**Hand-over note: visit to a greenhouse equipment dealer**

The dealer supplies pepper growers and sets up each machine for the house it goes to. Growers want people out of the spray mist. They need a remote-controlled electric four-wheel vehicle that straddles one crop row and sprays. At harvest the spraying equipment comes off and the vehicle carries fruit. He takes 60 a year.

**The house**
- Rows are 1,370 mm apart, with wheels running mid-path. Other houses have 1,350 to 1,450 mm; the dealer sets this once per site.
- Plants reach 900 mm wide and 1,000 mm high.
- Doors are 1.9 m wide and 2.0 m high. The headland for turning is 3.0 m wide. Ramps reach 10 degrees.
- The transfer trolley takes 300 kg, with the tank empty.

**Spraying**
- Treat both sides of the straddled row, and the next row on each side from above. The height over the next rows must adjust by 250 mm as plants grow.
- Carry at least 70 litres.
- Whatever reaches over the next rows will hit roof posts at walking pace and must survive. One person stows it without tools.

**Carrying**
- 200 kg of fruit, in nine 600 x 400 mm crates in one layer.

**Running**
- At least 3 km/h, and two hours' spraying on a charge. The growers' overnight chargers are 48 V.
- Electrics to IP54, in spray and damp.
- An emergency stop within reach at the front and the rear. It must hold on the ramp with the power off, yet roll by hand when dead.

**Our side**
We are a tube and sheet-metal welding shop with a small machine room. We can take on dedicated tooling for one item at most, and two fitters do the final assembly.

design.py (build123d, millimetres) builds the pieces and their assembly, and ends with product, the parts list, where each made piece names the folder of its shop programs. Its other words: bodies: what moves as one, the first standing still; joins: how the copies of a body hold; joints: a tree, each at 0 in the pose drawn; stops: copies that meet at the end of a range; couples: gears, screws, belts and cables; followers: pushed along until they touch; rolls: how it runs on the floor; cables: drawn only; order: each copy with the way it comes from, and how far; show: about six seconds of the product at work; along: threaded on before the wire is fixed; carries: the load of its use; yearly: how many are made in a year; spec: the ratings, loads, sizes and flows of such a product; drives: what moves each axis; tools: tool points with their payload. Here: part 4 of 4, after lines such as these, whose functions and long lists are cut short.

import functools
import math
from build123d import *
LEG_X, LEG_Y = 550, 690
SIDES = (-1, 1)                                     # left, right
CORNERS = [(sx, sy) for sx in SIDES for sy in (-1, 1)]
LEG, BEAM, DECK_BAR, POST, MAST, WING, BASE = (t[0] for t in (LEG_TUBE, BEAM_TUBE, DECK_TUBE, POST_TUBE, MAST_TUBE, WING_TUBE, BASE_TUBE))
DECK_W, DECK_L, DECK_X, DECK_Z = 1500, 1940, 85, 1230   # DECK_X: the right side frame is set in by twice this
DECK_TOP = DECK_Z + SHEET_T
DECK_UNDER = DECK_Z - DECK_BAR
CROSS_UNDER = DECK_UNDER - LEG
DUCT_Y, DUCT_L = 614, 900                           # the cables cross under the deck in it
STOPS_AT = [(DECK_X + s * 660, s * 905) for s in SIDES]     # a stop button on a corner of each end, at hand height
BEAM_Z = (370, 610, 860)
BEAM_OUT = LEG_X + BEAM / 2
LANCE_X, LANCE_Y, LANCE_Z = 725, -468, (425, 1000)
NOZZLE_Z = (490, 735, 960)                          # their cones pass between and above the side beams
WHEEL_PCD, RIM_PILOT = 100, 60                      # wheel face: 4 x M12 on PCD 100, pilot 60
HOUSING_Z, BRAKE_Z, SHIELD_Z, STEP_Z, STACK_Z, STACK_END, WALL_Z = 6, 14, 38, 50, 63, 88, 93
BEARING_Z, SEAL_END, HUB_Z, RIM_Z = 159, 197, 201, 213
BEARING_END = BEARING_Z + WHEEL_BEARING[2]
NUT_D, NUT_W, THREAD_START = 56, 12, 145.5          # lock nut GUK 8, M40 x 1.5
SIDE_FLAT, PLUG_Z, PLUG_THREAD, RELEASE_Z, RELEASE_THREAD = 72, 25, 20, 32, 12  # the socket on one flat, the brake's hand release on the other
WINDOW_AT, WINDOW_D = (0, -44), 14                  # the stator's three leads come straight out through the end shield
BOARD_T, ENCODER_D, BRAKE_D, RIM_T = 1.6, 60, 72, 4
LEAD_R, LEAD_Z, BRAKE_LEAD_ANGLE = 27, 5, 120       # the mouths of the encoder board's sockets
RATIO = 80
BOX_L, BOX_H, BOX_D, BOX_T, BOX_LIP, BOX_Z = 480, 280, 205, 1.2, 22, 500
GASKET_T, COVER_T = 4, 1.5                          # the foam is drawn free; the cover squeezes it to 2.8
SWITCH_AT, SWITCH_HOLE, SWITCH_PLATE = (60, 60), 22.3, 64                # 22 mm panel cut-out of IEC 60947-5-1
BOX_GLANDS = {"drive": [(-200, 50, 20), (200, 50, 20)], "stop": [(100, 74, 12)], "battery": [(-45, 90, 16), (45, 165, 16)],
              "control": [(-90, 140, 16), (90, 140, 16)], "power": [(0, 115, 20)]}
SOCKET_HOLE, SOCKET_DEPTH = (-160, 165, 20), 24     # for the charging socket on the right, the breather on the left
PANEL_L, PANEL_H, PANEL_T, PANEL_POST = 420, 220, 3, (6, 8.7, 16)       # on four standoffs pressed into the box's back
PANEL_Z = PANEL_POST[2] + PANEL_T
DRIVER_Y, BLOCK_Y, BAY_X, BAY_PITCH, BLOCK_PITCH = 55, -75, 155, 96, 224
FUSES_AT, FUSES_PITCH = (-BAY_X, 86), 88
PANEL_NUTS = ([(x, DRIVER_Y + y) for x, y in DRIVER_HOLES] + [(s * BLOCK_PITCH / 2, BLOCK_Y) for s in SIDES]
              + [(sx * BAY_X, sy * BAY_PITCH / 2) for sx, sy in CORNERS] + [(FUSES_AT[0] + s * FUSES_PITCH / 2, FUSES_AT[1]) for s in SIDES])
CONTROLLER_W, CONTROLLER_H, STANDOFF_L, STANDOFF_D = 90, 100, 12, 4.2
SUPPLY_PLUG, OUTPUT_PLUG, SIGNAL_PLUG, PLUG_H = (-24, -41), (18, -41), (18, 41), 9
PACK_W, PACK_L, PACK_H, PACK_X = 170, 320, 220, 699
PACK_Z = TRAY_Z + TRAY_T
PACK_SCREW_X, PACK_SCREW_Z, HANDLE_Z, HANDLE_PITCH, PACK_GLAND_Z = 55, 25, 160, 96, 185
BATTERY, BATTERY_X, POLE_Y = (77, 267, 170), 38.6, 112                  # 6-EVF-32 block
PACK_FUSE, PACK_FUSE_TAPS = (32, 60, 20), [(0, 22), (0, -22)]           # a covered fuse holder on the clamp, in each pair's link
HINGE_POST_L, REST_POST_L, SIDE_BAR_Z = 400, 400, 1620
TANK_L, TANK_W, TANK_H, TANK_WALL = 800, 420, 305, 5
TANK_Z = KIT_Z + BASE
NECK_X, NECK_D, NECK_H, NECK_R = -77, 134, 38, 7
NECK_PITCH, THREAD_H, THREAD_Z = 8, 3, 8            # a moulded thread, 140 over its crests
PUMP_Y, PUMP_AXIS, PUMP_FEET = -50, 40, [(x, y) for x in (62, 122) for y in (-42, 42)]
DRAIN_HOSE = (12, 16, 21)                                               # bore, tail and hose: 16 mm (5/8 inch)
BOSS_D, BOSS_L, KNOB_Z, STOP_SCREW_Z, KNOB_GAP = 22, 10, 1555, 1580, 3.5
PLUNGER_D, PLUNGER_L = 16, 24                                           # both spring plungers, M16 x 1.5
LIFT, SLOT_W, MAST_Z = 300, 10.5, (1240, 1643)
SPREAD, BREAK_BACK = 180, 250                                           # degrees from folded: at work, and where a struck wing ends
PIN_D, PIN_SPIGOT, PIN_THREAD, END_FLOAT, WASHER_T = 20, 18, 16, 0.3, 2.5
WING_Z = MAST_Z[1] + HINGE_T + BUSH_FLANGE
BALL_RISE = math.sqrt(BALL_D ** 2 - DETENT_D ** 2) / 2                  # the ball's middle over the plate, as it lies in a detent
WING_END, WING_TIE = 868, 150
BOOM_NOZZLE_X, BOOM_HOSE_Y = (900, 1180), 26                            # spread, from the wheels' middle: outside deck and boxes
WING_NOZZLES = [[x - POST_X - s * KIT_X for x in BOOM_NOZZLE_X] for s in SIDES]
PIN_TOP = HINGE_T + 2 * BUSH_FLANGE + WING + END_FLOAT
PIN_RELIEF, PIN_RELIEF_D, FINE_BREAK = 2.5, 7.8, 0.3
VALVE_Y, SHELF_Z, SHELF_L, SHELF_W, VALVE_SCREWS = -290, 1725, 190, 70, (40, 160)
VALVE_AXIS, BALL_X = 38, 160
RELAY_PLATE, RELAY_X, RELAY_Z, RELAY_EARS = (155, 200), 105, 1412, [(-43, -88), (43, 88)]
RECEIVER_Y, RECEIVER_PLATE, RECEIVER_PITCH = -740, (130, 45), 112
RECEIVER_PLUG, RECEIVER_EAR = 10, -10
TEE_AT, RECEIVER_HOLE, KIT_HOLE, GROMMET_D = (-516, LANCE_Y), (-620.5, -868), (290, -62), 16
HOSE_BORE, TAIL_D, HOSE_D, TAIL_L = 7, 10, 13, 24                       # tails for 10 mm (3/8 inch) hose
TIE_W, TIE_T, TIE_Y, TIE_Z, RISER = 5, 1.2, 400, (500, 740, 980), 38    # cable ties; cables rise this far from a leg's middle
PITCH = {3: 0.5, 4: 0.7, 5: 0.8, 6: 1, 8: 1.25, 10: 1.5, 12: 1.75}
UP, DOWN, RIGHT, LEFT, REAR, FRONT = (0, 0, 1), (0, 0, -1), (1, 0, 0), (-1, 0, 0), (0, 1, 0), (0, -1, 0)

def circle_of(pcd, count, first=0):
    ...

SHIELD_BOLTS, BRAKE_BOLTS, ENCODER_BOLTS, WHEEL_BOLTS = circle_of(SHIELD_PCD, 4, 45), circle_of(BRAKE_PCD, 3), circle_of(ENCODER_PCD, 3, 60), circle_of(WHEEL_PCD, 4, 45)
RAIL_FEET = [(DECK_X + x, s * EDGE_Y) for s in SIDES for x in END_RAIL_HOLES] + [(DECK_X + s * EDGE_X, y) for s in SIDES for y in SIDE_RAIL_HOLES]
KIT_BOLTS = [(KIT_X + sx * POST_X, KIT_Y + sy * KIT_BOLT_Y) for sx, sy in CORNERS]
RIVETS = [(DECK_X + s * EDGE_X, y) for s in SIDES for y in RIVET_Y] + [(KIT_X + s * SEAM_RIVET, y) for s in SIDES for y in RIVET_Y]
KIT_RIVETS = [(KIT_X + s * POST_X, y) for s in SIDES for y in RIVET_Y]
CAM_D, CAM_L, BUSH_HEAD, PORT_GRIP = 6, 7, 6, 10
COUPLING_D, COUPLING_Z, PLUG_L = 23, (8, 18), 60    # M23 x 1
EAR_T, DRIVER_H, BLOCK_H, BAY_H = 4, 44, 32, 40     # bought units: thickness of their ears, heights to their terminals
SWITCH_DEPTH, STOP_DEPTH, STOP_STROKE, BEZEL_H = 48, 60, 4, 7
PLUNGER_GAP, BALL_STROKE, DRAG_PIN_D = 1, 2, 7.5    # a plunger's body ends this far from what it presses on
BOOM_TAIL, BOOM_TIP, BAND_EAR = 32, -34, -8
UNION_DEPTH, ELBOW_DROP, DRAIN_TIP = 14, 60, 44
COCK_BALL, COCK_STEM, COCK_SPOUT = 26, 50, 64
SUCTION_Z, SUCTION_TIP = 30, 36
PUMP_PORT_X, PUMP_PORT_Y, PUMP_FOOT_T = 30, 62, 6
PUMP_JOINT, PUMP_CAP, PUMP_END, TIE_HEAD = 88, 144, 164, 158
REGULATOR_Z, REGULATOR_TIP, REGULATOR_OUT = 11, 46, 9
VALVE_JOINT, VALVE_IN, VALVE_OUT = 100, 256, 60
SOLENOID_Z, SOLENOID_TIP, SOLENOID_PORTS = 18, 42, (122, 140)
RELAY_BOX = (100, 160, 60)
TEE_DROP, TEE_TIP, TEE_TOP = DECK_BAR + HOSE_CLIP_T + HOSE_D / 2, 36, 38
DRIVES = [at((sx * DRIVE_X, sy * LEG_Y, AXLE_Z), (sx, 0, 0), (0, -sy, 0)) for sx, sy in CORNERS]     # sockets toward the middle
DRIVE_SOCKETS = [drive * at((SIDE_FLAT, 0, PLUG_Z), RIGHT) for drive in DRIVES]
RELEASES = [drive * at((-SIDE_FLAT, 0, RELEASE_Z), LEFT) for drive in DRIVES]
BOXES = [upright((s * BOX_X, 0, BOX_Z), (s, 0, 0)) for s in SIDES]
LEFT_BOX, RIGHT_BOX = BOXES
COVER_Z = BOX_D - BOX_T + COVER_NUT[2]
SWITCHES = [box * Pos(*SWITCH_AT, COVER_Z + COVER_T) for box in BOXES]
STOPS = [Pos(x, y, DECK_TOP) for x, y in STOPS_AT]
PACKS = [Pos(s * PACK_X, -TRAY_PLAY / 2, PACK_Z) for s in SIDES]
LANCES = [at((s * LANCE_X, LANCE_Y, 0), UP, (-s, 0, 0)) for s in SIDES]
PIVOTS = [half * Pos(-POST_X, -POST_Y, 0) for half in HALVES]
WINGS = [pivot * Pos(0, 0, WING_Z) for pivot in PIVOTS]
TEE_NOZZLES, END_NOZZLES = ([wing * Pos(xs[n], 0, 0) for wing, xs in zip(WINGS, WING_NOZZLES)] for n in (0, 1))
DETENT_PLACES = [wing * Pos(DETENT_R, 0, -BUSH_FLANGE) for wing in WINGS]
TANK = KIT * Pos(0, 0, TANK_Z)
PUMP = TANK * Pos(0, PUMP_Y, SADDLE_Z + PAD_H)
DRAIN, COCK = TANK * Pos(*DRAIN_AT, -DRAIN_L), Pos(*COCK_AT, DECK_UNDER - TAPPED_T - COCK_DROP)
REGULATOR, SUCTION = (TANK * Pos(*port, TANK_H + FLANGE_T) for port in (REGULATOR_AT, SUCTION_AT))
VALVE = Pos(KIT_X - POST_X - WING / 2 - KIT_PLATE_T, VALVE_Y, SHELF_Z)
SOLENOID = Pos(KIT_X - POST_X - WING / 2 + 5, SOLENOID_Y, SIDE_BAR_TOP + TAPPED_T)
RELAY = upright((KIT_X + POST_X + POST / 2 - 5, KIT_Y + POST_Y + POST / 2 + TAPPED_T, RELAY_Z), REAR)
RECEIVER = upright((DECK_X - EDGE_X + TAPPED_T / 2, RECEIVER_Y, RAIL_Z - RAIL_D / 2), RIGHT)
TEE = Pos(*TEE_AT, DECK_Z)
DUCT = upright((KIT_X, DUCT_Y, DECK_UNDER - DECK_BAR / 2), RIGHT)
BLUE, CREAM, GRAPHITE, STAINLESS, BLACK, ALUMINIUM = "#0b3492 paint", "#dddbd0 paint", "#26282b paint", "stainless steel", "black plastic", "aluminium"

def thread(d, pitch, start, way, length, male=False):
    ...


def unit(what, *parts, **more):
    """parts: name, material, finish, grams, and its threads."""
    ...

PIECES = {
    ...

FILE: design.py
    **unit("solenoid valve 12 V 8 W, 10 bar, two outlets", ("Solenoid valve", "PP", BLACK, 260)),
}
PIECES["Drag boss"]["threads"] = [thread(PLUNGER_D, 1.5, (0, 0, 0), UP, BOSS_L)]
PIECES["Hub"]["threads"] = [thread(40, 1.5, (0, 0, THREAD_START), UP, BEARING_Z - THREAD_START, True),
                            *[thread(12, PITCH[12], (x, y, HUB_Z), UP, RIM_Z - HUB_Z) for x, y in WHEEL_BOLTS]]
PIECES["Hinge pin"]["threads"] = [thread(10, 1.5, (0, 0, PIN_TOP + PIN_RELIEF), UP, PIN_THREAD - PIN_RELIEF, True)]


def each(k, *names):
    """The k-th copy of these pieces."""
    return [f"{name}-{k}" for name in names]


def batch(name, k, count):
    """The k-th set of count copies."""
    return [f"{name}-{(k - 1) * count + n + 1}" for n in range(count)]


def joined(how, one, *others):
    return [[one, other, how] for other in others]


def put(way, travel, *names):
    return {"put": list(names), "from": list(way), "travel": travel}


def lead(names, *moves):
    """moves: way and length, from the place outward."""
    return {"put": list(names), "path": [list(Vector(way) * length) for way, length in moves]}


def first(name):
    return {"put": [name]}


def group(name, *steps):
    return {"group": name, "steps": list(steps)}


def point_of(frame, *point):
    return [round(v, 3) for v in (frame * Pos(*point)).position]


SIDE_NAMES = ("left", "right")
WHEEL_NAMES = [f"{end} {side}" for side in SIDE_NAMES for end in ("front", "rear")]
BODIES, JOINS, JOINTS, STOPS_MET, COUPLES, DRIVEN, ORDER = {"frame": []}, [], [], [], [], [], []

# ---------------------------------------------------------------- deck and side frames: MIG welded (weld nuts by projection), then coated
JOISTS = ["Kit joist-1", "Kit joist-2", "Seam joist-1"]

for k in (1, 2):
    JOINS += joined("weld", f"Deck end-{k}", "Deck side-1", "Deck side-2", *JOISTS)
    JOINS += joined("weld", f"Cross beam-{k}", "Deck side-1", "Deck side-2", *JOISTS, f"Beam cap-{k}", f"Beam cap-{k + 2}")
SLEEVES = batch("Deck sleeve", 1, len(RAIL_FEET + KIT_BOLTS))
SLEEVED = [tube for tube, count in (("Deck end-1", 4), ("Deck end-2", 4), ("Deck side-1", 3), ("Deck side-2", 3), ("Kit joist-1", 2), ("Kit joist-2", 2)) for _ in range(count)]
JOINS += [[sleeve, tube, "weld"] for sleeve, tube in zip(SLEEVES, SLEEVED)] + joined("weld", "Cable duct-1", *JOISTS) + joined("press", "Cable duct-1", *batch("Duct bush", 1, 2))
JOINS += [["Cock plate-1", "Deck side-1", "weld"]]
ORDER += [group("deck", first("Deck end-1"), put(LEFT, 40, "Deck side-1"), put(RIGHT, 40, "Deck side-2"), put(UP, 40, *JOISTS), put(REAR, 40, "Deck end-2"),
                put(UP, 35, *SLEEVES),
                put(DOWN, 20, "Cross beam-1", "Cross beam-2", "Cable duct-1", "Cock plate-1"), put(LEFT, 20, *batch("Beam cap", 1, 2)), put(RIGHT, 20, *batch("Beam cap", 2, 2))),
          first("@deck"), put(LEFT, 20, "Duct bush-1"), put(RIGHT, 20, "Duct bush-2"), put(DOWN, 20, *batch("Hose clip", 1, 2), *batch("Stow clip", 1, 2)),
          put(DOWN, 20, "Clip rivet-1", *batch("Joist clip rivet", 1, 3))]
for k, (side, s) in enumerate(zip(SIDE_NAMES, SIDES), 1):
    legs, beams, out, inward = batch("Leg", k, 2), batch("Side beam", k, 3), (s, 0, 0), (-s, 0, 0)
    brackets, gussets = batch("Lance bracket", k, 2), batch("Gusset", k, 4)
    for n, leg in enumerate(legs, 2 * k - 1):
        JOINS += joined("weld", leg, *beams, *each(n, "Wheel plate", "Wheel rib", "Clamp plate"), *batch("Gusset", n, 2)) + joined("weld", *each(n, "Wheel plate", "Wheel rib"))
        JOINS += joined("weld", f"Clamp plate-{n}", *batch("Gusset", n, 2))
    JOINS += [[hanger, beam, "weld"] for hanger in batch("Box hanger", k, 2) for beam in beams[:2]]
    JOINS += [[bracket, beam, "weld"] for bracket, beam in zip(brackets, beams[1:])]
    for n in (2 * k - 1, 2 * k):
        JOINS += joined("weld", *each(n, "Box hanger", "Hanger nut")) + joined("press", f"Box hanger-{n}", *batch("Box stud", n, 2))
        ORDER += [group(f"hanger {n}", first(f"Box hanger-{n}"), put(inward, 20, *batch("Box stud", n, 2), f"Hanger nut-{n}"))]
    JOINS += [[nut, bracket, "weld"] for nut, bracket in zip(batch("Bracket nut", k, 2), brackets)]
    ORDER += [group(f"{side} frame", first(legs[0]), put(REAR, 20, *beams), put(REAR, 20, legs[1]), put(inward, 20, *batch("Wheel plate", k, 2)), put(DOWN, 20, *batch("Wheel rib", k, 2)),
                    put(UP, 20, *batch("Clamp plate", k, 2)), put(LEFT, 40, *gussets[::2]), put(RIGHT, 40, *gussets[1::2]),
                    put(out, 20, f"@hanger {2 * k - 1}"), put(out, 20, f"@hanger {2 * k}"), put(out, 20, *brackets), put(REAR, 15, *batch("Bracket nut", k, 2))),
              put(DOWN, 30, f"@{side} frame")]
ORDER += [put(UP, 40, *batch("Clamp plate", 2, 4)), put(UP, 90, *batch("Clamp bolt", 1, 16)), put(DOWN, 25, *batch("Clamp nut", 1, 16))]

# ---------------------------------------------------------------- wheel drives
for k, (name, (sx, sy), drive) in enumerate(zip(WHEEL_NAMES, CORNERS, DRIVES), 1):
    out, inward, middle, end = (sx, 0, 0), (-sx, 0, 0), (0, -sy, 0), (0, sy, 0)
    wheel, rotor, release = (f"{name} {what}" for what in ("wheel", "rotor", "release"))
    BODIES[wheel] = [*each(k, "Hub", "Hub nut", "Wheel bearing inner", "Reducer carrier", "Rim", "Tyre"), *batch("Wheel bolt", k, 4)]
    BODIES[rotor] = each(k, "Rotor shaft", "Rotor", "Shield bearing inner", "Wall bearing inner", "Brake disc", "Magnet holder", "Encoder magnet", "Reducer sun")
    JOINTS += [{"name": body, "type": "hinge", "on": "frame", "moves": body, "at": point_of(drive, 0, 0, z), "axis": list(RIGHT)}
               for body, z in ((wheel, (BEARING_Z + BEARING_END) / 2), (rotor, (STACK_Z + STACK_END) / 2))]
    COUPLES += [{"follows": rotor, "drive": wheel, "ratio": RATIO, "between": each(k, "Reducer sun", "Reducer carrier"), "unit": True}]
    # 2.5 N m x 80 x 0.9 at 3000 rpm: 3.5 km/h. With full tank and 200 kg it asks 105 N m up 10 degrees, and 190 to 230 N m for the seconds of a turn on the spot.
    DRIVEN += [{"joint": wheel, "by": each(k, "Stator", "Rotor"), "rated": 180, "peak": 360, "speed": 225, "brake": True}]
    BODIES[release] = [f"Release lever-{k}"]
    JOINTS += [{"name": release, "type": "hinge", "on": "frame", "moves": release, "at": point_of(RELEASES[k - 1], 0, 0, 0), "axis": list(end), "range": [0, 90],
                "holds_by": each(k, "Release lever", "Release bush")}]
    JOINS += joined("press", f"Rotor shaft-{k}", *each(k, "Rotor", "Shield bearing inner", "Wall bearing inner")) + joined("glue", *each(k, "Magnet holder", "Rotor shaft", "Encoder magnet"))
    JOINS += joined("glue", *each(k, "Drive housing", "Stator"))     # epoxy: a warm aluminium housing would let a press fit go
    JOINS += joined("press", *each(k, "Hub", "Wheel bearing inner")) + joined("press", *each(k, "Gear case", "Lip seal")) + joined("press", *each(k, "Drive housing", "Reducer dowel"))
    ORDER += [
        group(f"{name} rotor shaft", first(f"Rotor shaft-{k}"), put(inward, 90, f"Rotor-{k}"), put(out, 30, *each(k, "Wall bearing inner", "Wall bearing outer")),
              put(inward, 50, *each(k, "Shield bearing inner", "Shield bearing outer")), put(inward, 10, f"Magnet holder-{k}"), put(inward, 10, f"Encoder magnet-{k}")),
        group(f"{name} encoder", first(f"Drive cover-{k}"), put(out, 20, f"Cover O-ring-{k}"), put(out, 20, f"Encoder board-{k}"), put(out, 20, *batch("Encoder screw", k, 3))),
        group(f"{name} hub", first(f"Gear case-{k}"), put(inward, 100, f"Lip seal-{k}"), put(inward, 90, *each(k, "Wheel bearing inner", "Wheel bearing outer")),
              put(inward, 60, f"Circlip-{k}"), put(out, 80, f"Hub-{k}"), put(inward, 60, f"Hub nut-{k}")),
        group(f"{name} drive", first(f"Drive housing-{k}"), put(inward, 90, f"Stator-{k}"), put(inward, 110, f"Wave spring-{k}"), put(inward, 120, f"@{name} rotor shaft"),
              put(inward, 50, f"End shield-{k}"),
              put(inward, 60, *batch("Shield screw", k, 4)), put(inward, 40, *each(k, "Brake", "Brake disc")), put(inward, 50, *batch("Brake screw", k, 3)),
              put(inward, 20, f"@{name} encoder"), put(out, 20, f"Case O-ring-{k}"), put(out, 15, f"Reducer dowel-{k}"), put(out, 20, *each(k, "Reducer ring", "Reducer sun", "Reducer carrier")),
              put(out, 50, *batch("Reducer screw", k, 8)), put(out, 50, f"@{name} hub"), put(out, 25, *batch("Case screw", k, 6)),
              put(middle, 15, f"Drive socket-{k}"), put(end, 50, *each(k, "Release bush", "Release lever"))),
        put(out, 70, f"@{name} drive"), put(inward, 35, *batch("Drive bolt", k, 8)), put(middle, 15, f"Drive plug-{k}"),
        put(out, 140, *each(k, "Rim", "Tyre")), put(out, 30, *batch("Wheel bolt", k, 4))]

# ---------------------------------------------------------------- sheets and rails
ORDER += [put(UP, 20, "Left deck sheet-1", "Right deck sheet-1"), put(UP, 15, *batch("Deck rivet", 1, len(RIVETS)), *batch("Joist rivet", 1, len(KIT_RIVETS))),
          put(UP, 15, "Grommet-1", "Split grommet-1"),
          lead(["Deck tee-1"], (DOWN, 80), (LEFT, 250)), put(UP, 45, "Tee nut-1"), put(DOWN, 20, "Drain cock-1", "Drain lever-1"), put(DOWN, 15, *batch("Cock screw", 1, 2))]
BODIES["drain lever"] = ["Drain lever-1"]
JOINTS += [{"name": "drain", "type": "hinge", "on": "frame", "moves": "drain lever", "at": point_of(COCK, 0, 0, 0), "axis": list(RIGHT), "range": [0, 90],
            "holds_by": ["Drain lever-1", "Drain cock-1"]}]
for k, (name, place) in enumerate(zip(("front stop", "rear stop"), STOPS), 1):
    BODIES[name] = [f"Stop button-{k}"]
    JOINTS += [{"name": name, "type": "slide", "on": "frame", "moves": name, "at": point_of(place, 0, 0, 0), "axis": list(DOWN), "range": [0, STOP_STROKE],
                "holds_by": each(k, "Stop button", "Stop collar")}]
    ORDER += [put(DOWN, 30, f"Stop contacts-{k}"), put(UP, 20, *each(k, "Stop collar", "Stop button"))]
JOINS += [["Receiver plate-1", "Side rail-1", "weld"], ["Grommet-1", "Left deck sheet-1", "snap"], ["Split grommet-1", "Right deck sheet-1", "snap"]]
for rail, posts, feet in (("End rail-1", (1, 2), (1, 2, 3, 4)), ("End rail-2", (3, 4), (5, 6, 7, 8)), ("Side rail-1", (5,), (9, 10, 11)), ("Side rail-2", (6,), (12, 13, 14))):
    posts, feet = [f"Rail post-{n}" for n in posts], [f"Rail foot-{n}" for n in feet]
    JOINS += joined("weld", rail, *posts, feet[0], feet[-1]) + [[post, foot, "weld"] for post, foot in zip(posts, feet[1:])]
    tab = ["Receiver plate-1"] * (rail == "Side rail-1")
    ORDER += [group(rail.lower(), first(rail), put(DOWN, 20, *posts, *tab), put(DOWN, 25, *feet)), put(UP, 20, f"@{rail.lower()}")]
ORDER += [put(DOWN, 55, *batch("Rail screw", 1, len(RAIL_FEET))), put(RIGHT, 20, "Receiver-1"), put(RIGHT, 15, *batch("Receiver screw", 1, 2))]

# ---------------------------------------------------------------- control boxes, batteries and lances
for k, (side, s) in enumerate(zip(SIDE_NAMES, SIDES), 1):
    out, inward = (s, 0, 0), (-s, 0, 0)
    units, switch = (["Main fuse-1"], "Key switch") if s < 0 else (["Contactor-1", "Converter-1", "Fuse block-1"], "Isolator")
    screws = [f"Panel screw-{n}" for n in (range(1, 9) if s < 0 else range(9, 21))]
    board = [put(inward, 15, *batch("Standoff", 1, 4)), put(out, 15, "Controller board-1"), put(out, 15, *batch("Controller screw", 1, 4))] * (s < 0)
    BODIES[switch.lower()] = [f"{switch} knob-1"]
    JOINTS += [{"name": switch.lower(), "type": "hinge", "on": "frame", "moves": switch.lower(), "at": point_of(SWITCHES[k - 1], 0, 0, 0), "axis": list(out), "range": [0, 90],
                "holds_by": each(1, f"{switch} knob", switch)}]
    cover_nuts, ends, socket = batch("Cover nut", k, 8), batch("Box end", k, 2), "Breather-1" if s < 0 else "Charging socket-1"
    JOINS += joined("weld", f"Box shell-{k}", *ends) + joined("press", f"Box shell-{k}", *cover_nuts[:6], *batch("Panel post", k, 4)) + joined("glue", *each(k, "Box gasket", "Box shell"))
    JOINS += [[nut, end, "press"] for nut, end in zip(cover_nuts[6:], ends[::s])] + joined("press", f"Panel-{k}", *batch("Panel nut", k, len(PANEL_NUTS)))
    ORDER += [
        group(f"{side} box", first(f"Box shell-{k}"), put(inward, 20, *cover_nuts[:6], *batch("Panel post", k, 4)), put(FRONT, 30, ends[0]), put(REAR, 30, ends[1]),
              *[lead([nut], (inward, 10), ((0, s * way, 0), 30), (out, 30)) for nut, way in zip(cover_nuts[6:], (1, -1))],
              put(DOWN, 15, f"Small gland-{k}", *batch("Gland", k, 4), *batch("Large gland", k, 3), socket),
              lead([*each(k, "Small gland nut", "Socket nut"), *batch("Gland nut", k, 4), *batch("Large gland nut", k, 3)], (UP, 30), (out, BOX_D))),
        group(f"{side} panel", first(f"Panel-{k}"), put(inward, 10, *batch("Panel nut", k, len(PANEL_NUTS))), *board,
              put(out, 15, *each(k, "Motor driver", "Terminal block"), *units), put(out, 15, *screws)),
        group(f"{side} cover", first(f"Box cover-{k}"), put(inward, 25, *each(1, switch, f"{switch} knob")), put(out, 25, f"Switch bezel-{k}")),
        put(out, 20, f"@{side} box"), put(out, 220, *batch("Box nut", k, 4)), put(out, 220, f"@{side} panel"), put(out, 220, *batch("Panel bolt", k, 4)),
        put(out, 15, f"Box gasket-{k}"), put(out, 60, f"@{side} cover"), put(out, 15, *batch("Cover screw", k, 8))]
    tub_nuts, lid_nuts, handles, handle_screws = batch("Tub nut", k, 2), batch("Lid nut", k, 2), batch("Handle", k, 2), batch("Handle screw", k, 4)
    JOINS += joined("weld", f"Battery tub-{k}", *batch("Battery side", k, 2), *batch("Floor nut", k, 2)) + joined("press", f"Battery tub-{k}", *tub_nuts, *lid_nuts)
    ORDER += [
        group(f"{side} battery case", first(f"Battery tub-{k}"), put(UP, 10, *batch("Floor nut", k, 2)), put(REAR, 10, *tub_nuts, lid_nuts[0]), put(FRONT, 10, lid_nuts[1]),
              put(LEFT, 15, f"Battery side-{2 * k - 1}"), put(RIGHT, 15, f"Battery side-{2 * k}"),
              put(UP, 230, f"Battery mat-{k}"), put(UP, 230, f"Battery nest-{k}"), put(FRONT, 15, handles[0]), put(REAR, 15, handles[1]),
              lead(handle_screws[:2], (REAR, 15), (UP, 80)), lead(handle_screws[2:], (FRONT, 15), (UP, 80)), put(REAR, 15, *batch("Battery gland", k, 2)),
              lead(batch("Battery gland nut", k, 2), (FRONT, 15), (UP, 80)),
              put(UP, 230, *batch("Battery rod", k, 2)), *[put(UP, 230, battery) for battery in batch("Battery", k, 2)], put(UP, 50, f"Battery clamp-{k}"),
              put(UP, 50, *batch("Battery nut", k, 2)), put(UP, 40, f"Battery fuse-{k}"), put(UP, 45, *batch("Holder screw", k, 2)),
              put(UP, 25, f"Battery lid-{k}"), put(FRONT, 15, f"Lid screw-{2 * k - 1}"), put(REAR, 15, f"Lid screw-{2 * k}")),
        put(UP, 60, f"Battery tray-{k}"), lead(batch("Tray screw", k, 2), (out, 20), (UP, 40)), put(UP, 55, f"@{side} battery case"),
        put(FRONT, 15, *batch("Tub screw", k, 2))]
    JOINS += joined("glue", *each(k, "Battery mat", "Battery tub", "Battery nest"))
    nozzles, clips = batch("Nozzle", k, 3), batch("Pipe clip", k, 2)
    JOINS += joined("clamp", f"Lance-{k}", *nozzles, *clips)
    JOINS += joined("crimp", *each(k, "Lance", "Lance plug", "Lance tail"))     # compression fittings, whose nuts close an olive on the pipe
    ORDER += [group(f"{side} lance", first(f"Lance-{k}"), put(DOWN, 330, nozzles[1]), put(DOWN, 200, clips[0]), put(DOWN, 85, nozzles[0]), put(UP, 160, clips[1]), put(UP, 110, nozzles[2]),
                    put((0, -s, 0), 20, *batch("Nozzle screw", k, 3)), put(DOWN, 25, f"Lance plug-{k}"), put(UP, 25, f"Lance tail-{k}")), put(FRONT, 30, f"@{side} lance"), put(FRONT, 15, *batch("Clip screw", k, 2))]
    ties = [*zip(batch("Beam tie", k, 2), 2 * [f"Side beam-{3 * k - 2}"]), *zip(batch("Front leg tie", k, 3), 3 * [f"Leg-{2 * k - 1}"]), *zip(batch("Rear leg tie", k, 3), 3 * [f"Leg-{2 * k}"])]
    JOINS += [[tie, tube, "tie"] for tie, tube in ties]
    ORDER += [{"put": [tie for tie, _ in ties], "in_place": "tied"}]
JOINS += joined("press", "Panel-1", *batch("Standoff", 1, 4))

# ---------------------------------------------------------------- spray kit: TIG welded
BOOM_STEPS, FOLLOWERS = [], []
for k, (side, s, pivot) in enumerate(zip(SIDE_NAMES, SIDES, PIVOTS), 1):
    out, behind = (s, 0, 0), (0, -s, 0)
    mast, wing, knob, lock = (f"{side} {what}" for what in ("mast", "wing", "knob", "plunger"))
    nozzles = each(k, "Boom tee nozzle", "Boom nozzle")
    BODIES[mast] = each(k, "Mast", "Hinge plate", "Hinge pin", "Hinge washer", "Hinge nut")
    BODIES[wing] = [*each(k, "Wing", "Hinge block", "Wing cap", "Wing tie", "Stop dowel", "Plunger body"), *batch("Hinge bush", k, 2), *nozzles, *batch("Band screw", k, 2)]
    BODIES[knob], BODIES[lock] = [f"Star knob-{k}"], [f"Plunger ball-{k}"]
    JOINTS += [
        {"name": knob, "type": "screw", "on": "frame", "moves": knob, "at": point_of(pivot, -POST / 2, 0, KNOB_Z), "axis": list(out), "pitch": PITCH[10],
         "range": [0, 9 * 360], "comes_out": True},
        {"name": f"{side} lift", "type": "slide", "on": "frame", "moves": mast, "at": point_of(pivot, 0, 0, KNOB_Z), "axis": list(UP), "range": [0, LIFT],
         "after": {knob: 360}, "holds_by": each(k, "Star knob", "Mast")},
        {"name": f"{side} fold", "type": "hinge", "on": mast, "moves": wing, "at": point_of(pivot, 0, 0, WING_Z + WING / 2), "axis": list(DOWN), "range": [0, BREAK_BACK],
         "holds_by": each(k, "Plunger ball", "Hinge plate")},
        {"name": lock, "type": "slide", "on": wing, "moves": lock, "at": point_of(DETENT_PLACES[k - 1], 0, 0, BALL_RISE), "axis": list(UP), "range": [0, BALL_STROKE]}]
    FOLLOWERS += [{"joint": lock, "between": each(k, "Plunger ball", "Hinge plate"), "toward": -1}]
    STOPS_MET += [{"joint": f"{side} lift", "at": z, "between": each(k, "Mast", "Mast stop screw")} for z in (0, LIFT)]
    STOPS_MET += [{"joint": f"{side} fold", "at": a, "between": each(k, "Stop dowel", "Hinge plate")} for a in (0, BREAK_BACK)]
    JOINS += joined("weld", f"Foot strip-{k}", *each(k, "Hinge post", "Rest post")) + joined("weld", f"Side bar-{k}", *each(k, "Hinge post", "Rest post"))
    JOINS += joined("weld", f"Base bar-{k}", f"Hinge post-{k}", f"Rest post-{3 - k}", "Cradle bar-1", "Cradle bar-2") + joined("weld", *each(k, "Hinge post", "Drag boss"), *batch("Weld boss", k, 2))
    JOINS += joined("weld", *each(k, "Hinge plate", "Mast", "Hinge pin")) + joined("weld", *each(k, "Wing", "Hinge block", "Wing cap"))
    JOINS += joined("clamp", f"Wing-{k}", *nozzles) + joined("tie", *each(k, "Wing tie", "Wing"))
    JOINS += joined("press", f"Hinge block-{k}", f"Stop dowel-{k}", *batch("Hinge bush", k, 2)) + joined("press", *each(k, "Rest post", "Post cap"))
    ORDER += [
        group(f"{side} kit side", first(f"Hinge post-{k}"), put(out, 15, f"Weld boss-{2 * k - 1}", f"Drag boss-{k}"), put(behind, 15, f"Weld boss-{2 * k}"), put(behind, 20, f"Side bar-{k}"),
              put(behind, 20, f"Rest post-{k}"), put(DOWN, 15, f"Foot strip-{k}")),
        group(mast, first(f"Hinge plate-{k}"), put(UP, 15, f"Hinge pin-{k}"), put(DOWN, 15, f"Mast-{k}")),
        group(wing, first(f"Wing-{k}"), put(out, 15, f"Hinge block-{k}"), put((-s, 0, 0), 15, f"Wing cap-{k}"),
              put(DOWN, 20, f"Hinge bush-{2 * k - 1}", f"Stop dowel-{k}"), put(UP, 45, f"Hinge bush-{2 * k}"),
              *[put((-s, 0, 0), WING_END + 40 - x, nozzle) for x, nozzle in zip(WING_NOZZLES[k - 1], nozzles)], put((0, s, 0), 20, *batch("Band screw", k, 2)),
              {"put": [f"Wing tie-{k}"], "in_place": "tied"})]
    BOOM_STEPS += [put(UP, 410, f"@{mast}"), put(behind, 25, f"Mast stop screw-{k}"), put(out, 25, f"Star knob-{k}"), put(out, 20, *each(k, "Drag plunger", "Drag pin")),
                   put(UP, 60, f"@{wing}"), put(UP, 25, f"Hinge washer-{k}"), put(UP, 25, f"Hinge nut-{k}"), put(UP, 45, *each(k, "Plunger body", "Plunger ball"))]
PUMP_PARTS, VALVE_PARTS = each(1, "Pump motor", "Pump end cap", "Pump rotor"), each(1, "Valve actuator", "Valve cover", "Valve body", "Valve ball")
JOINS += joined("weld", "Side bar-1", "Valve bracket-1", "Solenoid plate-1") + [["Relay plate-1", "Hinge post-2", "weld"]]
JOINS += joined("weld", "Tank-1", "Drain neck-1", *batch("Tank boss", 1, 2), *batch("Pump pad", 1, 4))     # spin welds
JOINS += [[f"Strap-{k}", held, "tie"] for k in (1, 2) for held in ("Tank-1", "Base bar-1", "Base bar-2")]     # drawn tight by their ratchets
BODIES["pump rotor"], BODIES["valve ball"], BODIES["tank lid"] = each(1, "Pump rotor", "Wobble plate", "Wobble screw"), ["Valve ball-1"], ["Tank lid-1"]
NECK_TOP = point_of(TANK, NECK_X, 0, TANK_H + NECK_H)
JOINTS += [{"name": "tank lid", "type": "screw", "on": "frame", "moves": "tank lid", "at": NECK_TOP, "axis": list(UP), "pitch": NECK_PITCH, "range": [0, 4 * 360], "comes_out": True},
           {"name": "pump", "type": "hinge", "on": "frame", "moves": "pump rotor", "at": point_of(PUMP, 116, 0, PUMP_AXIS), "axis": list(RIGHT)},
           {"name": "lance valve", "type": "hinge", "on": "frame", "moves": "valve ball", "at": point_of(VALVE, BALL_X, 0, VALVE_AXIS), "axis": list(RIGHT), "range": [0, 90]}]
DRIVEN += [{"joint": "pump", "by": each(1, "Pump motor", "Pump rotor"), "rated": 0.2, "peak": 0.5, "speed": 14400, "brake": False},
           {"joint": "lance valve", "by": each(1, "Valve actuator", "Valve ball"), "rated": 2, "peak": 3, "speed": 30, "brake": False}]
ORDER += [
    group("pump", {"put": PUMP_PARTS}, put(LEFT, 20, "Wobble plate-1"), put(UP, 10, "Wobble screw-1"), put(LEFT, 80, "Pump head-1"), put(RIGHT, 85, *batch("Tie bolt", 1, 2))),
    group("tank", first("Tank-1"), put(DOWN, 20, "Drain neck-1"), put(UP, 25, *batch("Tank boss", 1, 2)),
          put(UP, 20, *batch("Pump pad", 1, 4)), put(UP, 40, "@pump"), put(UP, 25, *batch("Pump screw", 1, 4)),
          put(UP, 305, "Suction pipe-1"), put(UP, 275, *each(1, "Regulator", "Regulator cap")), put(FRONT, 25, "Gauge-1"),
          {**put(UP, 4 * NECK_PITCH, "Tank lid-1"), "lead": NECK_PITCH, "at": NECK_TOP}),
    group("spray kit", first("@left kit side"), put(RIGHT, 20, "Base bar-1", "Base bar-2"), put(UP, 30, "Cradle bar-1", "Cradle bar-2"), put(RIGHT, 20, "@right kit side"),
          put(LEFT, 20, "Valve bracket-1"), put(UP, 20, "Solenoid plate-1"), put(REAR, 20, "Relay plate-1"), put(UP, 20, "Post cap-1", "Post cap-2"),
          lead(["@tank"], (UP, 20), (FRONT, 450)),
          {"put": batch("Strap", 1, 2), "in_place": "tied"}, put(REAR, 40, *batch("Ratchet", 1, 2)),
          put(UP, 20, *VALVE_PARTS), put(FRONT, 15, *batch("Valve cover screw", 1, 4)), put(DOWN, 15, *batch("Valve screw", 1, 2)),
          put(UP, 20, "Solenoid valve-1"), put(UP, 15, *batch("Kit screw", 1, 2)), put(REAR, 20, "Relay box-1"), put(REAR, 15, *batch("Kit screw", 2, 2)), *BOOM_STEPS),
    put(UP, 280, "@spray kit"), *[lead(batch("Kit bolt", k, 2), (UP, 50), ((s, 0, 0), 110), (UP, 600)) for k, s in enumerate(SIDES, 1)],
    put(DOWN, 20, *batch("Kit nut", 1, 4)), put(DOWN, 60, "Drain elbow-1")]

# ---------------------------------------------------------------- cables and hoses
# Supply rails; all fuses are for 80 V, and each lies at the start of what it guards
#   48 V          four 12 V 32 Ah blocks in series, two a side, each pair with a 60 A fuse in its link; 10 mm2 leads; the 50 A slow fuse (left box)
#                 lies between the pairs, ahead of two of the four 6 mm2 cores of the cross cable; isolator and fuse block (right box)
#   charging      58.8 V 5 A, by the socket under the right box: behind the isolator and a 7.5 A fuse, 2 x 1 mm2
#   48 V drives   behind the 100 A contactor, a 30 A fuse for each driver, which draws 25 A at most (40 A for 10 s); a loaded turn asks 30 A of both together;
#                 the left one is fed, and the right one returns, by the other two cores of the cross cable
#   12 V          converter (right box), 20 A, behind the isolator and a 10 A fuse; from it a 10 A fuse for the spray kit (6.2 A, 2 x 1.5 mm2, 0.3 V lost)
#                 and a 3 A fuse for key switch, controller and coils (by the cross control cable, 12 x 0.5 mm2)
#   battery sense behind the isolator and a 1 A fuse, by the cross control cable to the controller
#   5 V, 3.3 V    regulators on the controller board (receiver, processor); each driver feeds its two encoders with 5 V
# Drivers and inputs
#   wheel motors  one channel each of the driver on their side, 19 A rated, 38 A peak, by the 3 x 4 mm2 of the drive's hybrid cable and its plug
#   encoders      to the same channel (A, B, I and U, V, W), by that cable's screened pairs
#   brakes        the channel's brake output, 48 V 0.25 A, by the same cable, the encoder board and the brake lead;
#                 the hand release's cam works a switch that opens the coil's circuit, and the driver won't run until it is set back
#   drivers       CAN from the controller; the right one through the cross control cable. Each one's enable is fed by the stop loop, behind both buttons:
#                 without it the gates and the brake outputs are dead, whatever the software does and however the coasting motors feed the bus
#   pump, valves  the controller's outputs, by the cross control cable and the 0.5 mm2 cores of the kit cable, each to a relay in the relay box;
#                 all three run on the kit's own fuse, and the lance valve's relay reverses its motor, so that it shuts when the coil drops
#   receiver      the controller's serial input; 0.5 s without a signal stops all
#   stop buttons  on the deck, each cabled to the box on its side, both normally closed, in series with the key switch, ahead of the drivers' enables and the coils
#                 of contactor and pump relay: either one cuts drives and pump, and the brakes fall in; the controller reads the loop. There is no fan.
SHEATH, RED_LEAD, CLEAR_HOSE, BEND = "black rubber", "red rubber", "#d9dcd6 plastic", 3.2
DRIVE_CABLE, PHASE_LEAD, SIGNAL_CABLE, BRAKE_LEAD, BATTERY_LEAD, POWER_CABLE, CONTROL_CABLE, KIT_LEAD, WIRE = 13, 3.6, 5, 2.2, 8, 13, 8, 6, 4


def cable(d, *corners, finish=SHEATH, ends_on=("frame", 0)):
    """Straight runs between corners that are rounded at BEND diameters; ends_on: a moving body, and how many of the last points lie on it."""
    points = [Vector(p) for p in corners]
    ways = [(b - a).normalized() for a, b in zip(points, points[1:])]
    bodies = ["frame"] * (len(points) - ends_on[1]) + [ends_on[0]] * ends_on[1]
    stations = [(bodies[0], points[0], ways[0])]
    for body, point, before, after in zip(bodies[1:], points[1:], ways, ways[1:]):
        reach = BEND * d * math.tan(math.radians(before.get_angle(after)) / 2)
        middle = (before + after).normalized()
        crown = point + (after - before).normalized() * (math.hypot(reach, BEND * d) - BEND * d) if reach > 0.1 else point
        for place, way in ((point - before * reach, before), (crown, middle), (point + after * reach, after)):
            if (place - stations[-1][1]).length > 0.5:
                stations.append((body, place, way))
    if (points[-1] - stations[-1][1]).length < 0.5:
        stations.pop()
    stations.append((bodies[-1], points[-1], ways[-1]))
    return {"d": d, "finish": finish, "through": [[body, [round(v, 2) for v in p], [round(v, 4) for v in way]] for body, p, way in stations]}


def within(frame, *points):
    return [point_of(frame, *p) for p in points]


def bridge(box, d, start, end, height, finish=SHEATH):
    """From one terminal to another, over all that stands on the panel."""
    return cable(d, *within(box, start, (*start[:2], height), (*end[:2], height), end), finish=finish)


def to_block(box, gland, below):
    """From under the box, through a gland, to the terminal block's lower row."""
    x, z, _ = gland
    return within(box, (x, below - BOX_Z, z), (x, BLOCK_Y - 7, z), (x, BLOCK_Y - 7, PANEL_Z + BLOCK_H))


def terminal(x):
    return x, BLOCK_Y + 8, PANEL_Z + BLOCK_H


def post(sx, sy, aside=0):
    return sx * BAY_X + aside, sy * 22, PANEL_Z + BAY_H


def fuse_way(x, row):
    return FUSES_AT[0] + x, FUSES_AT[1] + 15 * row, PANEL_Z + BLOCK_H


def service_loop(box, d, start, way, end, finish=RED_LEAD):
    """To a switch in the cover, the long way round: the cover comes 300 off, and turns over, with its leads on."""
    return cable(d, *within(box, start, *[(x, y, LOOP_Z) for x, y in (start[:2], *way, end)], (*end, SWITCH_BACK)), finish=finish)


def plug(point):
    return BAY_X + point[0], point[1], PANEL_Z - PANEL_T + STANDOFF_L + BOARD_T + PLUG_H


CABLES = []
DRIP_Z, TERMINAL_Z = 300, PANEL_Z + DRIVER_H        # under the boxes; on the driver
SWITCH_BACK = COVER_Z + COVER_T - SWITCH_DEPTH
LOOP_Z = SWITCH_BACK - 27
DRIVER_ROW, UNDER_BEAM, CONTACTS = DRIVER_Y - 38, BEAM_Z[0] - (BEAM + DRIVE_CABLE) / 2, SIDE_FLAT - PORT_GRIP
for (sx, sy), drive, socket in zip(CORNERS, DRIVES, DRIVE_SOCKETS):
    box, end = BOXES[sx > 0], sx * sy
    x, z, _ = BOX_GLANDS["drive"][end > 0]
    CABLES += [
        cable(DRIVE_CABLE, *within(socket, (0, 0, PLUG_L), (0, 0, PLUG_L + 35)), *[(sx * (LEG_X + 6), sy * (TIE_Y + y), UNDER_BEAM) for y in (45, -35)],
              *within(box, (end * 275, DRIP_Z - 15 - BOX_Z, z), (x, DRIP_Z - 15 - BOX_Z, z), (x, -100, z), (end * 135, -30, 110), (end * 66, DRIVER_ROW, 110), (end * 66, DRIVER_ROW, TERMINAL_Z))),
        *[cable(PHASE_LEAD, *within(drive, (-k, WINDOW_AT[1], STEP_Z + 2), *[(*p, PLUG_Z - k) for p in ((-k, WINDOW_AT[1]), (26, WINDOW_AT[1]), (44, -24), (44, -3), (CONTACTS, -3))]))
          for k in (-4, 0, 4)],
        # The encoder's and the brake's leads each lie one turn round the chamber, so that the cover can be laid beside the housing to plug them in.
        cable(SIGNAL_CABLE, *within(drive, (LEAD_R, 0, LEAD_Z), (44, 0, LEAD_Z), *[(*p, LEAD_Z) for p in ((44, -24), (20, -46), (-20, -46), (-46, -20), (-48, 20), (-22, 48))],
                                    (20, 48, 18), (44, 27, PLUG_Z), (44, 3.5, PLUG_Z), (CONTACTS, 3.5, PLUG_Z))),
        cable(BRAKE_LEAD, *within(drive * Rot(0, 0, BRAKE_LEAD_ANGLE), (BRAKE_D / 2, 0, 20), (44, 0, 20), (42, 14, 17), *[(*p, 13) for p in circle_of(81, 12)[2:-1]],
                                  (39, -10, LEAD_Z), (35, 0, LEAD_Z), (LEAD_R, 0, LEAD_Z)))]

for box, pack, s in zip(BOXES, PACKS, SIDES):
    pole_z = PACK_Z + PACK_GLAND_Z
    for gland, n, finish in zip(BOX_GLANDS["battery"], SIDES, (RED_LEAD, SHEATH)):
        x = s * (PACK_X + n * BATTERY_X)
        CABLES += [cable(BATTERY_LEAD, (x, pack.position.Y + POLE_Y + 8, pole_z), (x, 252, pole_z), (x, 252, DRIP_Z), *to_block(box, gland, DRIP_Z))]
    CABLES += [
        *[cable(BATTERY_LEAD, *within(pack, *[(n * x, y, PACK_GLAND_Z) for x, y in ((BATTERY_X, 8 - POLE_Y), (BATTERY_X, -88), (10, -46), (10, -PACK_FUSE[1] / 2))])) for n in SIDES],
        bridge(box, 9, terminal(0), (0, DRIVER_ROW, TERMINAL_Z), 97, RED_LEAD),
        bridge(box, WIRE, terminal(-22), (-6, DRIVER_Y + 37, TERMINAL_Z), 80),
        bridge(box, WIRE, terminal(45 * s), (6, DRIVER_Y + 37, TERMINAL_Z), 88, RED_LEAD)]      # the stop loop, to the driver's enable
CABLES += [
    service_loop(RIGHT_BOX, BATTERY_LEAD, terminal(-67), [(-125, BLOCK_Y + 8), (-125, SWITCH_AT[1])], (SWITCH_AT[0] - 10, SWITCH_AT[1])),
    service_loop(RIGHT_BOX, BATTERY_LEAD, post(1, 1, 4), [(BAY_X + 4, -60), (215, -60), (215, 115), (SWITCH_AT[0] + 10, 115)], (SWITCH_AT[0] + 10, SWITCH_AT[1])),
    bridge(RIGHT_BOX, BATTERY_LEAD, terminal(67), post(1, -1), 118, RED_LEAD),
    bridge(RIGHT_BOX, WIRE, terminal(90), (BAY_X - 18, 0, PANEL_Z + BAY_H - 6), 68),
    bridge(RIGHT_BOX, KIT_LEAD, post(1, 1, -4), fuse_way(30, 1), 95, RED_LEAD),
    bridge(RIGHT_BOX, 9, terminal(-45), fuse_way(30, -1), 85),      # the loom of the fused branches
    bridge(RIGHT_BOX, KIT_LEAD, post(-1, 1), fuse_way(0, -1), 85, RED_LEAD),
    bridge(RIGHT_BOX, KIT_LEAD, post(-1, -1), fuse_way(-15, -1), 105, RED_LEAD),
    cable(SIGNAL_CABLE, *within(RIGHT_BOX, (SOCKET_HOLE[0], SOCKET_DEPTH - BOX_H / 2, SOCKET_HOLE[1]), (SOCKET_HOLE[0], -60, SOCKET_HOLE[1]),
                                (*fuse_way(-30, -1)[:2], SOCKET_HOLE[1]), fuse_way(-30, -1))),
    bridge(LEFT_BOX, BATTERY_LEAD, terminal(-90), post(-1, -1), 90, RED_LEAD),
    bridge(LEFT_BOX, BATTERY_LEAD, terminal(-67), post(-1, 1), 130, RED_LEAD),
    bridge(LEFT_BOX, WIRE, terminal(90), plug(SUPPLY_PLUG), 65, RED_LEAD),
    bridge(LEFT_BOX, SIGNAL_CABLE, terminal(67), plug(OUTPUT_PLUG), 112),
    bridge(LEFT_BOX, SIGNAL_CABLE, terminal(45), plug(SIGNAL_PLUG), 128),
    service_loop(LEFT_BOX, WIRE, terminal(22), [(22, -20), (-60, -20), (-60, 115), (SWITCH_AT[0], 115)], SWITCH_AT, SHEATH)]


def along_frame(s, end, gland, d, below, out, inner=False):
    """From the terminal block along the lower beam and up beside the leg; an inner cable lies between the others and the leg."""
    x, y, z = s * (BEAM_OUT + out + d / 2), end * (LEG_Y - RISER + 8 * inner), BEAM_Z[0] + 10 - 12 * inner
    box = BOXES[s > 0]
    lane = to_block(box, gland, below)
    return [*lane[::-1], (lane[0][0], end * 290, below), (x, end * 420, z), (x, y, z), (x, y, CROSS_UNDER - 130)]


def cross_cable(d, kind, below, out, y):
    halves = []
    for s in SIDES:
        run = along_frame(s, 1, BOX_GLANDS[kind][-(s > 0)], d, below, out)
        halves += [[*run, (run[-1][0], y, CROSS_UNDER - 60), (run[-1][0], y, DUCT.position.Z)]]
    return cable(d, *halves[0], *halves[1][::-1])


def stop_cable(s, out, *way):
    x, y = STOPS_AT[s > 0]
    return cable(SIGNAL_CABLE, *along_frame(s, s, BOX_GLANDS["stop"][0], SIGNAL_CABLE, DRIP_Z - 35, out, True), *[(*p, 1110) for p in (*way, (x, y))], (x, y, DECK_TOP - STOP_DEPTH))


UNDER_DECK, RISER_X = DECK_UNDER - 22, BEAM_OUT + 0.5 + CONTROL_CABLE / 2      # the kit's cable crosses under the lances' hose
RECEIVER_END = point_of(RECEIVER, -58, RECEIVER_PLUG - RECEIVER_PLATE[1] / 2, 28)
CABLES += [
    cross_cable(POWER_CABLE, "power", DRIP_Z - 12, 0.5, DUCT_Y + 5), cross_cable(CONTROL_CABLE, "control", DRIP_Z, POWER_CABLE + 3, DUCT_Y - 7),
    stop_cable(-1, 0.5, (-612, -672), (-612, -860)), stop_cable(1, 12.5, (615, 672)),
    cable(KIT_LEAD, *along_frame(-1, -1, BOX_GLANDS["control"][1], KIT_LEAD, DRIP_Z, 0.5), (RECEIVER_HOLE[0], -660, 1110), (*RECEIVER_HOLE, 1110),
          (*RECEIVER_HOLE, RECEIVER_END[2]), RECEIVER_END),
    cable(CONTROL_CABLE, *along_frame(1, -1, BOX_GLANDS["control"][0], CONTROL_CABLE, DRIP_Z, 0.5), (RISER_X, -DUCT_Y, CROSS_UNDER - 60), (RISER_X, -DUCT_Y, UNDER_DECK), (*KIT_HOLE, UNDER_DECK),
          point_of(RELAY, RELAY_X, -RELAY_BOX[1] / 2 - 22, 35))]


def from_relay(x):
    start = point_of(RELAY, RELAY_X + x, RELAY_BOX[1] / 2 + 12, 35)
    return start, (*start[:2], TANK_Z + TANK_H + 6)


def hose(*corners, finish=CLEAR_HOSE, **more):
    return cable(HOSE_D, *corners, finish=finish, **more)


def lance_hose(s):
    x = s * LANCE_X
    return hose(*within(TEE, (s * TEE_TIP, 0, -TEE_DROP)), (x, LANCE_Y, DECK_Z - TEE_DROP), (x, LANCE_Y, LANCE_Z[1] + 30), finish=SHEATH)


def from_regulator(s, length):
    return within(REGULATOR, (s * REGULATOR_OUT, REGULATOR_TIP, REGULATOR_Z), (s * REGULATOR_OUT, REGULATOR_TIP + length, REGULATOR_Z))


def wing_hoses(k, run, *slack):
    """The first is long enough for the wing raised and swung right back: it turns over the hinge, and is tied on the wing. The second links the nozzles."""
    port, (inner, outer), on_top, over = SOLENOID_PORTS[k], WING_NOZZLES[k], WING + HOSE_D / 2, WING + 28
    mast, wing = (f"{SIDE_NAMES[k]} {what}" for what in ("mast", "wing"))
    beside = [(x, BOOM_HOSE_Y, WING / 2) for x in (inner - 90, inner - BOOM_TAIL, inner + BOOM_TAIL, outer - BOOM_TAIL)]
    along = within(WINGS[k], (62, 0, over), (75, 0, over), (WING_TIE - 20, 0, on_top), (WING_TIE + 30, 0, on_top), (WING_TIE + 110, BOOM_HOSE_Y, on_top), *beside[:2])
    feed = hose(*within(SOLENOID, (port, -SOLENOID_TIP, SOLENOID_Z), (port, -SOLENOID_TIP - run, SOLENOID_Z)), *slack, *within(WINGS[k], (0, 110, over), (0, 62, over)), ends_on=(mast, 2))
    feed["through"] += hose(*along, ends_on=(wing, len(along)))["through"]
    return [feed, hose(*within(WINGS[k], *beside[2:]), ends_on=(wing, 2))]


UNDER_BAR = SIDE_BAR_Z - 37      # the lances' hose keeps under the left wing's sweep

CABLES += [
    cable(KIT_LEAD, *from_relay(-30), *within(TANK, (340, 60, TANK_H + 6), (300, 20, TANK_H + 34), (240, 10, TANK_H + 34)), *within(PUMP, (205, 0, PUMP_AXIS), (PUMP_END, 0, PUMP_AXIS))),
    cable(SIGNAL_CABLE, *from_relay(0), *within(TANK, (330, 160, TANK_H + 4), (-290, 172, TANK_H + 4), (-365, 55, TANK_H + 4)),
          *within(VALVE, (78, 25, -25), (78, 65, -25), (78, 65, 30), (78, 40, 30))),
    cable(SIGNAL_CABLE, *from_relay(30), *within(TANK, (300, 183, TANK_H + 4), (-345, 183, TANK_H + 4)), *within(SOLENOID, (88, 38, -30), (88, 38, SOLENOID_Z + 2), (88, 18, SOLENOID_Z + 2))),
    hose(*within(SUCTION, (SUCTION_TIP, 0, SUCTION_Z), (70, 0, SUCTION_Z)), *within(PUMP, (PUMP_PORT_X, 150, PUMP_AXIS), (PUMP_PORT_X, PUMP_PORT_Y, PUMP_AXIS))),
    hose(*within(PUMP, (PUMP_PORT_X, -PUMP_PORT_Y, PUMP_AXIS), (PUMP_PORT_X, -108, PUMP_AXIS)), *within(REGULATOR, (0, -118, REGULATOR_Z), (0, -REGULATOR_TIP, REGULATOR_Z))),
    hose(*from_regulator(-1, 112), *within(VALVE, (420, 85, -125), (305, 0, VALVE_AXIS), (VALVE_IN, 0, VALVE_AXIS))),
    hose(*from_regulator(1, 132), *within(SOLENOID, (300, 33, -66), (225, 0, SOLENOID_Z + 6), (175, 0, SOLENOID_Z + 6))),
    hose(*within(VALVE, (BALL_X, -VALVE_OUT, VALVE_AXIS), (BALL_X, -130, VALVE_AXIS), (68, -130, -45), (68, -130, UNDER_BAR - SHELF_Z)), (*TEE_AT, UNDER_BAR),
         point_of(TEE, 0, 0, TEE_TOP), finish=SHEATH),
    cable(DRAIN_HOSE[2], *within(DRAIN, (-DRAIN_TIP, 0, -ELBOW_DROP), (-DRAIN_TIP - 70, 0, -ELBOW_DROP)), *within(COCK, (DRAIN_TIP + 70, 0, 0), (DRAIN_TIP, 0, 0))),
    lance_hose(-1), lance_hose(1),
    *wing_hoses(0, 50, *within(TANK, (-190, -20, TANK_H + 10), (-190, -120, TANK_H + 10), (-270, -120, TANK_H + 15), (-335, -75, TANK_H + 80))),
    *wing_hoses(1, 62, *within(TANK, (-160, 30, TANK_H + 75), (-70, 110, TANK_H + 45), (-10, 265, TANK_H + 10), (40, 265, 110), (200, 265, 110), (230, 265, TANK_H + 50),
                              (290, 90, TANK_H + 65)))]

FLOWS = [{"of": "water", "bar": 4.1, **flow} for flow in (
    {"in": point_of(VALVE, VALVE_IN - 4, 0, VALVE_AXIS), "out": point_of(VALVE, BALL_X, 4 - VALVE_OUT, VALVE_AXIS), "open": {"lance valve": 90}, "shut": {"lance valve": 0}, "bore": 6},
    {"in": point_of(LANCES[0], 0, 0, LANCE_Z[1] + TAIL_L), "out": point_of(LANCES[0], 110, 0, NOZZLE_Z[0]), "bore": 4},
    {"in": point_of(END_NOZZLES[0], 4 - BOOM_TAIL, BOOM_HOSE_Y, WING / 2), "out": point_of(END_NOZZLES[0], 0, BOOM_HOSE_Y, BOOM_TIP + 9), "bore": 4},
    {"in": point_of(COCK, DRAIN_TIP - 4, 0, 0), "out": point_of(COCK, 0, 0, 4 - COCK_SPOUT), "open": {"drain": 90}, "shut": {"drain": 0}, "bore": 10, "bar": 0.04})]

product = {
    "name": "Greenhouse crop spraying vehicle",
    "yearly": 60,
    "pieces": PIECES,
    "bodies": BODIES,
    "joins": JOINS,
    "joints": JOINTS,
    "stops": STOPS_MET,
    "couples": COUPLES,
    "followers": FOLLOWERS,
    "drives": DRIVEN,
    "rolls": {"along": list(REAR), "wheels": [[f"{name} wheel", f"Tyre-{k}"] for k, name in enumerate(WHEEL_NAMES, 1)]},
    "tools": [{"on": "Right deck sheet-1", "at": [DECK_X, 0, DECK_TOP], "payload_kg": 200}],
    "carries": [{"on": ["Left deck sheet-1", "Right deck sheet-1"], "newtons": 2000}],     # crates, spread over the whole deck; it is no place to stand
    "cables": CABLES,
    "order": ORDER,
    "show": [
        {"move": {"left knob": 360, "right knob": 360}, "seconds": 0.4},
        {"move": {"left lift": 200, "right lift": 200}, "seconds": 0.8},
        {"move": {"left fold": SPREAD, "right fold": SPREAD}, "seconds": 1.4},
        {"move": {"left knob": 0, "right knob": 0, "lance valve": 90}, "seconds": 0.5},
        {"move": {"roll": 1800, "pump": 3600}, "seconds": 3, "steady": True}],
    "spec": {"grams": 240000, "volts": 48, "ip": 54, "mates": [["Hub-1", f"PCD {WHEEL_PCD}"]], "flows": FLOWS},
}
